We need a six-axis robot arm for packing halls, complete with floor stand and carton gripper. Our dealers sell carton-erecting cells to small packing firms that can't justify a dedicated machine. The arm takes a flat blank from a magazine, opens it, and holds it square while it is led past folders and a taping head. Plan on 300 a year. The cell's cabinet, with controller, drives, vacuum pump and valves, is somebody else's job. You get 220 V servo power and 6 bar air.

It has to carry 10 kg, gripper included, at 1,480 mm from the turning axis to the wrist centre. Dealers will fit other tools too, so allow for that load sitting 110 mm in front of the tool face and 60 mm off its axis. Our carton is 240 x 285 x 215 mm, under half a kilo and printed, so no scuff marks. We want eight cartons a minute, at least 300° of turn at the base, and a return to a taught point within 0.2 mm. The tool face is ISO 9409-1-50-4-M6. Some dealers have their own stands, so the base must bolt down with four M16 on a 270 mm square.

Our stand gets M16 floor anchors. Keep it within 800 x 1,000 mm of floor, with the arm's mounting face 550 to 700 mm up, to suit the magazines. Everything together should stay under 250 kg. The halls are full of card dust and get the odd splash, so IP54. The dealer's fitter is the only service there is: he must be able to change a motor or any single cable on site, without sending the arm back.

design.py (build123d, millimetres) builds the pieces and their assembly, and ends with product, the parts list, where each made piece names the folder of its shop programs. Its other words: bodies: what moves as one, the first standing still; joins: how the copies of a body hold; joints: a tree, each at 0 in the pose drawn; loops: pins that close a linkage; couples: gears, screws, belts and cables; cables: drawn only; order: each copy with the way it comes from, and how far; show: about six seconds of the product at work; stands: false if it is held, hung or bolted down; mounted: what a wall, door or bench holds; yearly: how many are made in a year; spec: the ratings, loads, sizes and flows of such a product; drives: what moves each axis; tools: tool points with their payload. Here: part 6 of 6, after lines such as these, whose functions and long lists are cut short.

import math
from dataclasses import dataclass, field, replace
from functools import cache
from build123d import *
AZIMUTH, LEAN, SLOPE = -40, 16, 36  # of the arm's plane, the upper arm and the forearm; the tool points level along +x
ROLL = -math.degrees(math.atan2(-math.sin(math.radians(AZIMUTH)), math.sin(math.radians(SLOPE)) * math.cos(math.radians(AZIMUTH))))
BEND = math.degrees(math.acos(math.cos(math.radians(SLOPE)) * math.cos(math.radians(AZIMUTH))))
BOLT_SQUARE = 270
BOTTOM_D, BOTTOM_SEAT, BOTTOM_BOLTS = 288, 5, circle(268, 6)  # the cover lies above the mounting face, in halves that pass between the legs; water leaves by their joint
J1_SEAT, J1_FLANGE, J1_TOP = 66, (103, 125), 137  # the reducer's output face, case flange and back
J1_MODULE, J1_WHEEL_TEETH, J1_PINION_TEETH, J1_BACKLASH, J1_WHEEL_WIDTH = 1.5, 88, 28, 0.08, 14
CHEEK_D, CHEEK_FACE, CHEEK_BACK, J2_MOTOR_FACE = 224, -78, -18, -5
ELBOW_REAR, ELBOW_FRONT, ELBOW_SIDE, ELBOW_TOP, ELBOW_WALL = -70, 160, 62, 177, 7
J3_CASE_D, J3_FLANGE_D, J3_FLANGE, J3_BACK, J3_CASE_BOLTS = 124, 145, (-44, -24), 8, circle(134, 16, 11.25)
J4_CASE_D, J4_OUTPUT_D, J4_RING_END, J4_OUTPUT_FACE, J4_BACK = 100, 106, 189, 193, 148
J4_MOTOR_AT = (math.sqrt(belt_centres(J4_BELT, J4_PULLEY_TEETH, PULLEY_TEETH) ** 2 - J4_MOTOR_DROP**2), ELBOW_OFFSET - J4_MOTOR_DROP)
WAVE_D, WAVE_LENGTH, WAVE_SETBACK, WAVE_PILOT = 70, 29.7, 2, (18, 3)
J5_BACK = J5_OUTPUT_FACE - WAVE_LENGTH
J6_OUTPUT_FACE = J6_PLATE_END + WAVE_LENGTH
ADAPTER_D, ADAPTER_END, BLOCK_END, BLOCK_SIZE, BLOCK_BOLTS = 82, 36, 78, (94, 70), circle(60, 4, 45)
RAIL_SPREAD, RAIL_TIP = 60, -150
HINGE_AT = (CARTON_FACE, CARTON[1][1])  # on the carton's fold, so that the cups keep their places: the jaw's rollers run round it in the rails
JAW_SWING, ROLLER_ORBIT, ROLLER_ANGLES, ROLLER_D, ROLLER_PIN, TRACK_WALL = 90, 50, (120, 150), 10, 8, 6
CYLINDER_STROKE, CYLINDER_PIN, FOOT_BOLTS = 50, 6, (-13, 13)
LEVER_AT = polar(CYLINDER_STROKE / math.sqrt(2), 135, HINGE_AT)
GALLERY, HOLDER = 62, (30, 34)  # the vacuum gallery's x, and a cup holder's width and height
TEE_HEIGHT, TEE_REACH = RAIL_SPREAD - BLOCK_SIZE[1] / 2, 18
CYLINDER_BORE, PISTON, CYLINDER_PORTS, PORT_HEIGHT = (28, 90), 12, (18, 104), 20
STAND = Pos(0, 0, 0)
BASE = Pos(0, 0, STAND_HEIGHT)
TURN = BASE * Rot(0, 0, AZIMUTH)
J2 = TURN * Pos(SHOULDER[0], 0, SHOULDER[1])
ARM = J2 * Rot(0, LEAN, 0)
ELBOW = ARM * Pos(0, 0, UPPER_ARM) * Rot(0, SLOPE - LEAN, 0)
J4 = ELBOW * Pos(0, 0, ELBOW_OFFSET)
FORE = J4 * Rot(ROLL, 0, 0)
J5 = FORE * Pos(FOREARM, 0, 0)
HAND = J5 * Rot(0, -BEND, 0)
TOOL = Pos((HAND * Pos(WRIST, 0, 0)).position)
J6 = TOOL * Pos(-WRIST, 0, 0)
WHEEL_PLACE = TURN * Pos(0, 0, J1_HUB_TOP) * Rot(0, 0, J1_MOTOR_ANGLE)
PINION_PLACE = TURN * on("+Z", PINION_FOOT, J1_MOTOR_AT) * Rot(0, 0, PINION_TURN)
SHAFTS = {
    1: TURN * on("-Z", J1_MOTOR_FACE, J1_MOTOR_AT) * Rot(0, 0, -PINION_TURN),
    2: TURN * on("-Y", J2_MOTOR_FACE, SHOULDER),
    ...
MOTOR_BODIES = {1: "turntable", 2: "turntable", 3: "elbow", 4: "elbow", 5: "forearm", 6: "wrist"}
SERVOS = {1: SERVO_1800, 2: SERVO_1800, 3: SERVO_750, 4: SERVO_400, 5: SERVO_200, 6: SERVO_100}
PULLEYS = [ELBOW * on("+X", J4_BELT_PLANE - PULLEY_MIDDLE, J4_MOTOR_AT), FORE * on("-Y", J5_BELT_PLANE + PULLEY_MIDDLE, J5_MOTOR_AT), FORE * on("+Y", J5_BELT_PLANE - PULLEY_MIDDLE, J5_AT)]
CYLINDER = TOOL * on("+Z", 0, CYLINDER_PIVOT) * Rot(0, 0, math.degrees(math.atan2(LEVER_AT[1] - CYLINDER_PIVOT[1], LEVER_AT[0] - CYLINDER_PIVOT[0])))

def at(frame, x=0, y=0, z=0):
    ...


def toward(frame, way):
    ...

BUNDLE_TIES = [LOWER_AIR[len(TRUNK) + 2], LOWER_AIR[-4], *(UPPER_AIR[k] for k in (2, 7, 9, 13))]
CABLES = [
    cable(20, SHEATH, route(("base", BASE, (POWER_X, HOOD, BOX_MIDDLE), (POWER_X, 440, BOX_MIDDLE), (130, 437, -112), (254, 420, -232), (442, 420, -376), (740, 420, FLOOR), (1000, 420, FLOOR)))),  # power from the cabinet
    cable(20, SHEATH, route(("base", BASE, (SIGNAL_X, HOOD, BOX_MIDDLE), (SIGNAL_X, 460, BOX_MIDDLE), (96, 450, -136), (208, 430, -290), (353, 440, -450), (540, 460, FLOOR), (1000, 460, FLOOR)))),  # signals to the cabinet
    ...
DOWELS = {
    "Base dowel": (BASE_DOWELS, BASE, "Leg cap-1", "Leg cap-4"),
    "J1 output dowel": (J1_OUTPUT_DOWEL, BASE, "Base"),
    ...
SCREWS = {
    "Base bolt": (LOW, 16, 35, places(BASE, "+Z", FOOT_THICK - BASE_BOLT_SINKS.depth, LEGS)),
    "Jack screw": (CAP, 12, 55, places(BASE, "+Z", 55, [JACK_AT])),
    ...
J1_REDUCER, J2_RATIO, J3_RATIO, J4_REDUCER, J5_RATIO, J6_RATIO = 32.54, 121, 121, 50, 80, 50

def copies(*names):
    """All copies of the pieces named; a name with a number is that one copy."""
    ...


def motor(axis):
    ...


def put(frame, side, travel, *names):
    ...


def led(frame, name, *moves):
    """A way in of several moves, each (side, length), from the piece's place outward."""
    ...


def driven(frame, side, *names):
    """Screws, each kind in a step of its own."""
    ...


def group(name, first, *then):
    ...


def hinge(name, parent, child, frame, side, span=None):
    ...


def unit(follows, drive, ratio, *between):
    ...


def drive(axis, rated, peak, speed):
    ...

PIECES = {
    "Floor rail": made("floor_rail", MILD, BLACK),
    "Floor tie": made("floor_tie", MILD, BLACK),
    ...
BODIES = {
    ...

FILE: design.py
    "upper arm": copies("Upper arm", "J2 output dowel", "J3 output dowel", "J2 reducer output", "J2 output screw", "Air union block", "Union block screw", "Earth terminal-2", "Earth screw-2", "Arm cover", "Arm cover screw", "J3 reducer output", "J3 output screw", "J3 grease plug",
                        "J2 inlet plug", "J2 buffer", "J3 buffer", "Buffer screw", "Sleeve clamp", "Sleeve clamp screw"),
    "elbow": copies("Elbow housing", "J3 reducer case", "J3 O-ring", "J3 seal", "J3 case screw", *motor(3), "J3 motor screw", "J4 reducer case", "J4 case screw", *motor(4), "J4 motor screw", "J4 belt",
                    "Elbow lid", "Lid screw", "Rear cover", "Rear cover screw", "Belt cover", "Belt cover screw", "Harness gland-2", "J3 drain plug", "Grommet", "Elbow coupler", "Elbow coupler screw",
                    "J3 stop pin", "J3 case dowel", "J4 case dowel", "J4 tension plate", "J4 jack screw", "Elbow access plug", "Flank screw", "Earth terminal-4", "Earth screw-4"),
    "J3 rotor": copies("J3 motor rotor", "J3 input gear", "J3 end screw"),
    "J4 rotor": copies("J4 motor rotor", "Pulley-1", "Pulley set screw-1"),
    "J4 input": copies("J4 wave generator", "J4 pulley", "J4 pulley screw"),
    "forearm": copies("Forearm neck", "Neck tie", "Forearm fork", "Fork dowel", "Fork diamond pin", "Neck screw", "J4 reducer output", "J4 output screw", "J4 cable tube", *motor(5), "J5 motor plate", "J5 motor screw", "J5 plate screw", "J5 belt",
                      "J5 reducer case", "J5 case screw", "Trunnion", "Trunnion screw", "Wrist bearing inner ring", "Belt side cover", "Belt side screw", "Cable side cover", "Cable side screw",
                      "J4 output dowel", "J5 case dowel", "J5 jack pin", "J5 jack screw", "Fork access plug", "J6 coupler", "Coupler screw",
                      "J5 input housing", "J5 housing screw", "J5 housing dowel", "Input bearing outer ring", "Ribbon tray", "Tray lid", "Tray screw"),
    "J5 rotor": copies("J5 motor rotor", "Pulley-2", "Pulley set screw-2"),
    "J5 input": copies("J5 wave generator", "J5 key", "Input bearing inner ring", "Pilot bearing inner ring", "Pulley-3", "Pulley set screw-3"),
    "wrist": copies("Wrist body", "J5 reducer output", "J5 output screw", "Pilot bearing outer ring", "Wrist bearing outer ring", "Ribbon drum", *motor(6), "J6 motor plate", "J6 motor screw", "J6 reducer case", "J6 case screw", "J5 output dowel", "J6 case dowel"),
    "J6 rotor": copies("J6 motor rotor", "J6 wave generator", "J6 end screw"),
    "tool": copies("Tool flange", "J6 reducer output", "J6 output screw", "J6 output dowel", "Tool dowel", "Gripper adapter", "Adapter screw", "Manifold", "Manifold screw", "Vacuum inlet", "Air tee", "Cross bar", "Cross bar screw",
                   "Cup rail", "Rail screw", "Rail dowel", "Rail diamond pin", "Rail cup", "Rail cup holder", "Flap finger", "Finger screw", "Clevis", "Clevis screw", "Clevis pin", *copies("Blanking plug")[:4], "Carton"),
    "jaw": copies("Jaw arm", "Jaw bridge", "Bridge screw", "Bridge dowel", "Bridge diamond pin", "Hinge pin", "Hinge bush", "Lever pin", "Jaw cup", "Jaw cup holder", "Blanking plug-5"),
    "cylinder": copies("Cylinder barrel"),
    "piston": copies("Cylinder rod", "Rod nut", "Rod eye"),
}
for tie, (body, *_) in zip(copies("Bundle tie"), BUNDLE_TIES):
    BODIES[body].append(tie)

# The covers, the motors' flanges and the reducers' output faces are bedded in liquid gasket
JOINS = [
    *([tie, rail, "weld"] for tie in copies("Floor tie") for rail in copies("Floor rail")),  # the pedestal is MAG welded
    *([outrigger, rail, "weld"] for outrigger, rail in zip(copies("Outrigger"), copies("Floor rail"))),
    *([foot, member, "weld"] for foot, member in zip(copies("Foot plate"), copies("Floor rail", "Outrigger"))),
    *([leg, f"Floor rail-{k % 2 + 1}", "weld"] for k, leg in enumerate(copies("Leg"))),
    *([cap, leg, "weld"] for cap, leg in zip(copies("Leg cap"), copies("Leg"))),
    *(["Shelf-1", leg, "weld"] for leg in copies("Leg")),
    *([standoff, "Battery lid-1", "press"] for standoff in copies("Board standoff")),
    *([pin, holder, "press"] for name, (_, _, *holders) in DOWELS.items() for pin, holder in zip(copies(name), copies(*holders))),  # a diamond pin goes in with its lands square to the line to its pilot or dowel
    *([pin, f"Jaw arm-{k // 2 + 1}", "press"] for k, pin in enumerate(copies("Hinge pin"))),
    *([pin, "Turntable-1", "press"] for pin in copies("J2 stop pin")),
    *([blank, holder, "press"] for blank, holder in zip(copies("Blanking plug"), copies("Rail cup holder-1", "Rail cup holder-2", "Rail cup holder-3", "Rail cup holder-4", "Jaw cup holder-2"))),  # held by the push-in port's collet
    ["Neck tie-1", "Forearm neck-1", "tie"],  # the bundle's tie beside it is looped through it
    ["J1 cable tube-1", "Base-1", "glue"],  # with retaining compound, which also seals the grease room
    *(["Lever pin-1", arm, "press"] for arm in copies("Jaw arm")),
    *([*copies(piece, holder), "press"] for piece, holder in (
        ("J1 stop sleeve", "J1 stop pin"), ("J3 stop pin", "Elbow housing"), ("Input bearing inner ring", "J5 wave generator"), ("Input bearing outer ring", "J5 input housing"),
        ("J1 seal", "J1 gear housing"), ("J2 seal", "Turntable"), ("J3 seal", "Elbow housing"), ("Grommet", "Elbow housing"), ("J4 cable tube", "Forearm neck"),
        ("Pilot bearing inner ring", "J5 wave generator"), ("Wrist bearing inner ring", "Trunnion"), ("Tool dowel", "Gripper adapter"), ("Clevis pin", "Clevis"))),
]

J1_TURNED, J3_TURNED = AZIMUTH + 90, SLOPE - LEAN
J6_TURNED = math.degrees(math.atan2(-toward(HAND, "+Y")[2], toward(HAND, "+Y")[1]))
JOINTS = [
    hinge("J1", "base", "turntable", TURN * Pos(0, 0, J1_FLANGE[0]), "+Z", (-170 - J1_TURNED, 170 - J1_TURNED)),
    hinge("J2", "turntable", "upper arm", J2 * Pos(0, CHEEK_FACE, 0), "+Y", (-85 - LEAN, 145 - LEAN)),
    hinge("J3", "upper arm", "elbow", ELBOW * Pos(0, J3_FLANGE[1], 0), "+Y", (-150 - J3_TURNED, 75 - J3_TURNED)),
    hinge("J4", "elbow", "forearm", J4 * Pos(J4_RING_END - 11, 0, 0), "+X", (-195 - ROLL, 195 - ROLL)),
    hinge("J5", "forearm", "wrist", J5, "-Y", (-135 - BEND, 135 - BEND)),
    hinge("J6", "wrist", "tool", J6 * Pos(J6_OUTPUT_FACE - WAVE_SETBACK, 0, 0), "+X", (-360 - J6_TURNED, 360 - J6_TURNED)),
    hinge("J1 input", "turntable", "J1 input", WHEEL_PLACE, "+Z"),
    hinge("J4 input", "elbow", "J4 input", J4 * Pos(ELBOW_FRONT, 0, 0), "+X"),
    hinge("J5 input", "forearm", "J5 input", J5 * Pos(0, J5_BACK, 0), "-Y"),
    *(hinge(f"J{axis} rotor", parent, f"J{axis} rotor", SHAFTS[axis], "-Z" if axis < 4 else "+Z") for axis, parent in MOTOR_BODIES.items()),
    hinge("jaw", "tool", "jaw", TOOL * Pos(*HINGE_AT), "+Z", (0, JAW_SWING + 1)),
    hinge("cylinder swing", "tool", "cylinder", CYLINDER, "+Z", (-1, 6)),
    {"name": "cylinder stroke", "type": "slide", "on": "cylinder", "moves": "piston", "at": at(CYLINDER, CYLINDER_BORE[1]), "axis": toward(CYLINDER, "-X"), "range": [0, CYLINDER_STROKE]},
]

COUPLES = [
    unit("J1 input", "J1", -J1_REDUCER, "J1 reducer input", "J1 reducer output"),
    {"follows": "J1 rotor", "drive": "J1 input", "ratio": -J1_WHEEL_TEETH / J1_PINION_TEETH, "between": copies("J1 pinion", "J1 wheel")},
    unit("J2 rotor", "J2", J2_RATIO, "J2 input gear", "J2 reducer output"),
    unit("J3 rotor", "J3", -J3_RATIO, "J3 input gear", "J3 reducer output"),
    unit("J4 input", "J4", -J4_REDUCER, "J4 wave generator", "J4 reducer output"),
    {"follows": "J4 rotor", "drive": "J4 input", "between": copies("Pulley-1", "J4 pulley"), "belt": "J4 belt-1"},
    unit("J5 input", "J5", -J5_RATIO, "J5 wave generator", "J5 reducer output"),
    {"follows": "J5 rotor", "drive": "J5 input", "between": copies("Pulley-2", "Pulley-3"), "belt": "J5 belt-1"},
    unit("J6 rotor", "J6", -J6_RATIO, "J6 wave generator", "J6 reducer output"),
]

ORDER = [
    {"put": copies("Foot plate")},
    put(STAND, "+Z", 30, "Floor rail"),
    put(STAND, "+Z", 110, "Floor tie", "Outrigger"),
    put(STAND, "+Z", 30, "Leg"),
    put(STAND, "+Z", 240, "Shelf"),
    put(STAND, "+Z", 30, "Leg cap"),
    put(STAND, "+Z", 30, "Base dowel"),
    group("base", ["Base"], put(BASE, "+Z", 90, "J1 output dowel"), put(BASE, "-Z", 200, "J1 cable tube"), put(BASE, "-X", 30, "J1 drain plug"), put(BASE, "+Y", 110, "Earth terminal-1"), put(BASE, "+Y", 110, "Earth screw-1")),
    put(BASE, "+Z", 30, "@base"),
    *driven(BASE, "+Z", "Base bolt", "Jack screw"),
    group("J1 reducer", ["J1 reducer case", "J1 reducer output", "J1 reducer input"], put(TURN, "+Z", 40, "J1 O-ring"), put(TURN, "+Z", 30, "J1 wheel"), *driven(TURN, "+Z", "J1 wheel screw")),
    group("J1 gearbox", ["J1 gear housing"], put(TURN, "+Z", 30, "Turntable grease plug-1", "Turntable grease plug-2", "Earth terminal-3"), *driven(TURN, "+Z", "Earth screw-3"),
          put(TURN, "-Z", 70, "J1 seal", "J1 case dowel"), put(TURN, "-Z", 60, "@J1 reducer"), *driven(TURN, "-Z", "J1 case screw")),
    group("turntable", ["Turntable"], put(TURN, "-Y", 60, "J2 case dowel", "J2 stop pin", "Harness gland-1"), put(TURN, "-Z", 40, "J1 stop pin"), put(TURN, "-Z", 40, "J1 stop sleeve"),
          put(TURN, "-Z", 100, "@J1 gearbox"), *driven(TURN, "-Z", "Turntable screw")),
    put(BASE, "+Z", 150, "@turntable"),
    *driven(BASE, "-Z", "J1 output screw"),
    group("J1 motor", [*motor(1), "J1 motor rotor"], put(TURN, "-Z", 50, "J1 pinion"), *driven(PINION_PLACE, "+Y", "Pinion set screw")),
    put(TURN, "+Z", 420, "@J1 motor"),
    *driven(TURN, "+Z", "J1 motor screw"),
    put(TURN, "+Y", 40, "J2 seal", "Turntable grease plug-3", "Turntable grease plug-4"),
    group("J2 reducer", ["J2 reducer case", "J2 reducer output"], put(TURN, "+Y", 50, "J2 O-ring")),
    put(TURN, "-Y", 80, "@J2 reducer", "Cable plate"),
    *driven(TURN, "-Y", "J2 case screw", "Cable plate screw"),
    group("J2 motor", [*motor(2), "J2 motor rotor"], put(TURN, "-Y", 50, "J2 input gear"), *driven(TURN, "-Y", "J2 end screw")),
    put(TURN, "+Y", 120, "@J2 motor"),
    *driven(TURN, "+Y", "J2 motor screw"),
    group("upper arm", ["Upper arm"], put(ARM, "+Y", 30, "J2 output dowel", "J3 output dowel"), put(ARM, "-Y", 80, "J2 inlet plug"), put(ARM, "+Y", 40, "J2 buffer", "J3 buffer"),
          *(put(place, "+Z", 80, screw) for screw, place in zip(copies("Buffer screw"), SCREWS["Buffer screw"][3]))),
    put(ARM, "-Y", 60, "@upper arm"),
    *driven(ARM, "-Y", "J2 output screw"),
    group("J3 reducer", ["J3 reducer case", "J3 reducer output"], put(ELBOW, "+Y", 40, "J3 O-ring")),
    group("J3 motor", [*motor(3), "J3 motor rotor"], put(ELBOW, "-Y", 50, "J3 input gear"), *driven(ELBOW, "-Y", "J3 end screw")),
    group("J4 motor", [*motor(4), "J4 motor rotor"], put(ELBOW, "+X", 30, "Pulley-1"), *driven(PULLEYS[0], "+Y", "Pulley set screw-1")),
    group("J4 reducer", ["J4 reducer case", "J4 reducer output", "J4 wave generator"], put(ELBOW, "-X", 30, "J4 pulley"), *driven(ELBOW, "-X", "J4 pulley screw")),
    group("elbow", ["Elbow housing"],
          put(ELBOW, "+Y", 30, "J3 seal", "J3 drain plug"),
          put(ELBOW, "-Y", 60, "J3 case dowel", "J3 stop pin"),
          put(ELBOW, "+X", 30, "J4 case dowel"),
          put(ELBOW, "-Y", 80, "@J3 reducer", "Harness gland-2"),
          *driven(ELBOW, "-Y", "J3 case screw", "Flank screw"),
          put(ELBOW, "+Y", 130, "@J3 motor"),
          *driven(ELBOW, "+Y", "J3 motor screw"),
          led(ELBOW, "@J4 motor", ("-X", 29), ("-Y", J4_MOTOR_AT[0] - 14), ("+Z", 110)),
          put(ELBOW, "+Z", 120, "Grommet", "Earth terminal-4", "Elbow coupler"),
          put(ELBOW, "+Z", 120, "Earth screw-4", "Elbow coupler screw"),
          put(ELBOW, "+X", 60, "@J4 reducer", "J4 tension plate"),
          *driven(ELBOW, "+X", "J4 case screw"),
          {"put": copies("J4 belt"), "in_place": "threaded"},
          *driven(ELBOW, "+Y", "J4 jack screw"),
          put(ELBOW, "-X", 200, "J4 motor screw"),
          put(ELBOW, "-X", 40, "Elbow access plug"),
          put(ELBOW, "+X", 40, "Belt cover"),
          *driven(ELBOW, "+X", "Belt cover screw")),
    put(ARM, "+Y", 60, "@elbow"),
    *driven(ARM, "-Y", "J3 output screw"),
    put(ARM, "-Y", 30, "J3 grease plug"),
    group("trunnion", ["Trunnion"], put(FORE, "-Y", 20, "Wrist bearing inner ring", "Wrist bearing outer ring")),
    group("J5 generator", ["J5 wave generator"], put(FORE, "+Y", 20, "Pilot bearing inner ring", "Pilot bearing outer ring")),
    # A tube over the pilot bearing presses the wave generator in by its cam, while the input bearing's inner ring stands on a tube anvil, which passes through the housing's bore
    group("J5 housing", ["J5 input housing"], put(FORE, "+Y", 30, "Input bearing inner ring", "Input bearing outer ring"), put(FORE, "+Y", 30, "J5 case dowel"), put(FORE, "+Y", 50, "@J5 generator")),
    group("J5 reducer", ["J5 reducer case", "J5 reducer output"], put(FORE, "-Y", 50, "@J5 housing"), *driven(FORE, "+Y", "J5 case screw"),
          put(FORE, "+X", 10, "J5 key"), put(FORE, "-Y", 30, "Pulley-3"), *driven(PULLEYS[2], "+Y", "Pulley set screw-3")),
    group("J5 motor", [*motor(5), "J5 motor rotor"], put(FORE, "-Y", 40, "J5 motor plate"), *driven(FORE, "-Y", "J5 motor screw"), *driven(FORE, "-X", "J5 jack screw"), put(FORE, "-Y", 30, "Pulley-2"), *driven(PULLEYS[1], "+Y", "Pulley set screw-2")),
    group("J6 plate", ["J6 motor plate"], put(HAND, "+X", 30, "J6 case dowel")),
    group("J6 motor", [*motor(6), "J6 motor rotor"], put(HAND, "+X", 40, "@J6 plate"), *driven(HAND, "+X", "J6 motor screw"), put(HAND, "+X", 30, "J6 wave generator"), *driven(HAND, "+X", "J6 end screw")),
    group("neck", ["Forearm neck"], put(FORE, "+X", 30, "Fork dowel", "Fork diamond pin"), put(FORE, "-X", 40, "J4 cable tube", "J4 output dowel")),
    put(FORE, "+X", 100, "@neck"),
    *driven(FORE, "+X", "J4 output screw"),
    group("fork", ["Forearm fork"], put(FORE, "-Y", 30, "J5 housing dowel", "J5 jack pin"), put(FORE, "+Y", 30, "J6 coupler"), *driven(FORE, "+Y", "Coupler screw")),
    put(FORE, "+X", 30, "@fork"),
    put(FORE, "+X", 480, "Neck screw"),
    put(FORE, "+X", 200, "Fork access plug"),
    group("wrist", ["Wrist body"], put(FORE, "-Y", 30, "J5 output dowel")),
    put(FORE, "+X", 140, "@wrist"),
    put(FORE, "-Y", 40, "@J5 reducer"),
    *driven(FORE, "-Y", "J5 housing screw"),
    put(FORE, "+Y", 110, "J5 output screw"),
    put(FORE, "+Y", 50, "Ribbon drum"),
    put(FORE, "+Y", 40, "@trunnion"),
    *driven(FORE, "+Y", "Trunnion screw"),
    put(FORE, "+Y", 30, "Ribbon tray"),
    put(FORE, "+Y", 30, "Tray lid"),
    *driven(FORE, "+Y", "Tray screw"),
    put(FORE, "-Y", 120, "@J5 motor"),
    {"put": copies("J5 belt"), "in_place": "threaded"},
    *driven(FORE, "-Y", "J5 plate screw"),
    put(HAND, "+X", 130, "@J6 motor"),
    put(HAND, "+X", 40, "J6 reducer case", "J6 reducer output"),
    *driven(HAND, "+X", "J6 case screw"),
    group("flange", ["Tool flange"], put(HAND, "-X", 20, "J6 output dowel")),
    put(HAND, "+X", 30, "@flange"),
    *driven(HAND, "+X", "J6 output screw"),
    group("connector plate", ["Connector plate"], put(BASE, "+Y", 40, "Power connector", "Signal connector", "Air inlet"), *driven(BASE, "+Y", "Connector screw")),
    put(BASE, "+Y", 50, "@connector plate"),
    *driven(BASE, "+Y", "Connector plate screw"),
    put(BASE, "-Z", 60, "Trunk clamp"),
    *driven(BASE, "-Z", "Trunk clamp screw"),
    *(led(BASE, half, ("-Z", 40), (side, BOTTOM_D / 4), ("-Y", 400)) for half, side in zip(copies("Bottom cover"), ("-X", "+X"))),
    *driven(BASE, "-Z", *copies("Bottom cover screw")),
    led(TURN, "Harness clip", ("+Y", 2), ("-X", 250)),
    put(TURN, "+Y", 250, "Clip screw"),
    group("battery lid", ["Battery lid"], put(BASE, "-X", 30, "Board standoff"), put(BASE, "+X", 30, "Battery board"), *driven(BASE, "+X", "Board screw")),
    put(BASE, "-X", 50, "@battery lid"),
    *driven(BASE, "-X", "Battery lid screw"),
    put(ARM, "-Y", 100, "Air union block", "Earth terminal-2", "Sleeve clamp"),
    put(ARM, "-Y", 100, "Union block screw", "Earth screw-2", "Sleeve clamp screw"),
    put(ARM, "-Y", 30, "Arm cover"),
    *driven(ARM, "-Y", "Arm cover screw"),
    put(ELBOW, "-X", 30, "Rear cover"),
    *driven(ELBOW, "-X", "Rear cover screw"),
    put(ELBOW, "+Z", 40, "Elbow lid"),
    *driven(ELBOW, "+Z", "Lid screw"),
    put(FORE, "-Y", 40, "Belt side cover"),
    *driven(FORE, "-Y", "Belt side screw"),
    put(FORE, "+Y", 30, "Cable side cover"),
    *driven(FORE, "+Y", "Cable side screw"),
    group("adapter", ["Gripper adapter"], put(TOOL, "-X", 30, "Tool dowel")),
    put(TOOL, "+X", 30, "@adapter"),
    *driven(TOOL, "+X", "Adapter screw"),
    put(TOOL, "+X", 30, "Manifold"),
    *driven(TOOL, "+X", "Manifold screw"),
    put(TOOL, "-Y", 20, "Vacuum inlet"),
    put(TOOL, "-Z", 20, "Air tee-1"),
    put(TOOL, "+Z", 20, "Air tee-2"),
    group("clevis bar", ["Cross bar-1"], put(TOOL, "+X", 30, "Clevis"), *driven(TOOL, "+X", "Clevis screw")),
    group("cylinder", ["Cylinder barrel", "Cylinder rod"], put(CYLINDER, "+X", 30, "Rod nut"), put(CYLINDER, "+X", 30, "Rod eye")),
    group("gripper frame", ["Jaw arm-1"],
          put(TOOL, "-Z", 50, "Hinge pin-1", "Hinge pin-2"),
          put(TOOL, "+Z", 30, "Lever pin"),
          put(TOOL, "+Z", 60, "@cylinder"),
          put(TOOL, "+Z", 30, "Jaw arm-2"),
          put(TOOL, "+Z", 50, "Hinge pin-3", "Hinge pin-4"),
          put(TOOL, "+Y", 30, "Bridge dowel", "Bridge diamond pin"),
          put(TOOL, "+Y", 30, "Jaw bridge"),
          *driven(TOOL, "+Y", "Bridge screw"),
          put(TOOL, "-Y", 30, "Jaw cup"),
          put(TOOL, "+Y", 30, "Jaw cup holder"),
          put(TOOL, "-Z", 30, "Hinge bush-1", "Hinge bush-2"),
          put(TOOL, "+Z", 30, "Hinge bush-3", "Hinge bush-4"),
          put(TOOL, "-Z", 30, "Cup rail-1"),
          put(TOOL, "+Z", 30, "Cup rail-2"),
          put(TOOL, "-X", 30, "Rail dowel", "Rail diamond pin"),
          put(TOOL, "-X", 40, "@clevis bar", "Cross bar-2"),
          *driven(TOOL, "-X", "Rail screw"),
          put(TOOL, "+X", 30, "Rail cup", "Flap finger"),
          put(TOOL, "-X", 30, "Rail cup holder"),
          *driven(TOOL, "+X", "Finger screw")),
    put(TOOL, "+X", 60, "@gripper frame"),
    *driven(TOOL, "+X", "Cross bar screw"),
    put(TOOL, "+Z", 20, "Clevis pin"),
    put(TOOL, "-Y", 20, "Blanking plug-1", "Blanking plug-2"),
    put(TOOL, "+Y", 20, "Blanking plug-3", "Blanking plug-4"),
    put(TOOL, "-X", 20, "Blanking plug-5"),
    *({"put": copies(tie), "in_place": "tied"} for tie in ("Neck tie", "Bundle tie")),
    put(TOOL, (1, -1, 0), 60, "Carton"),
]


def move(seconds, angles, stroke=0):
    return {"move": {**{f"J{axis}": angle for axis, angle in zip(SERVOS, angles)}, "cylinder stroke": stroke}, "seconds": seconds}


SHOW = [
    move(1.1, (30, 24, 25, 54, -57, 40), CYLINDER_STROKE),  # over the magazine, jaw open
    move(0.6, (30, 44, 17, 54, -45, 40), CYLINDER_STROKE),  # down onto the stack
    move(0.9, (30, 24, 25, 54, -57, 40)),  # up, while the jaw squares the carton
    move(1.1, (60, 1, 22, 91, -24, -62)),  # tilted against the folding blade
    move(0.7, (63, -9, 9, 90, -10, -69)),  # upright, at the folding rail
    move(0.8, (32, -20, 19, 41, -15, -29)),  # along the rail
    move(0.8, (0, 0, 0, 0, 0, 0)),  # under the taping head
]


product = {
    "name": "Six-axis packing robot arm",
    "yearly": 300,
    "pieces": PIECES,
    "bodies": BODIES,
    "joins": JOINS,
    "joints": JOINTS,
    "loops": [{"between": ["piston", "jaw"], "at": at(TOOL, *LEVER_AT), "axis": toward(TOOL, "+Z")}],
    "couples": COUPLES,
    # Rated and peak: the motor's torque through its gearing at 70 to 80% efficiency, or the reducer's limit where that is lower.
    # The 10 kg payload includes the gripper; at full stretch J2 then holds about 490 Nm and J3 about 150 Nm. With 10 kg on top of the gripper they hold 542 and 178.
    "drives": [
        drive(1, 490, 1225, 200), drive(2, 580, 1500, 190), drive(3, 167, 412, 200), drive(4, 70, 210, 370), drive(5, 24, 51, 370), drive(6, 11, 33, 600),
        {"joint": "cylinder stroke", "by": copies("Cylinder barrel", "Cylinder rod"), "rated": 100, "peak": 120, "speed": 200, "brake": False},
    ],
    "tools": [{"on": "Tool flange-1", "at": at(TOOL), "payload_kg": 10}],
    "cables": CABLES,
    "order": ORDER,
    "show": SHOW,
    "stands": False,
    "mounted": copies("Foot plate"),  # each by two M16 anchors; J2's peak torque lifts one plate with 2.5 kN at most
    "spec": {
        "grams": 172000 + 35000 + 3500,
        "mates": [["Base-1", f"holes {BOLT_SQUARE}"], ["Tool flange-1", "PCD 50"]],
        "loads": [{"on": "Tool flange-1", "newtons": 100, "way": [0, 0, -1], "at": at(TOOL)}, {"in": "Cylinder barrel-1", "bar": 6}],
        "flows": [{"of": "air", "bar": 0.8, "in": at(TOOL, GALLERY, way * (TEE_REACH - 2), way * RAIL_SPREAD), "out": at(TOOL, GALLERY, -BLOCK_SIZE[0] / 2 - 14), "bore": 3} for way in (-1, 1)],  # vacuum, through the manifold
    },
}
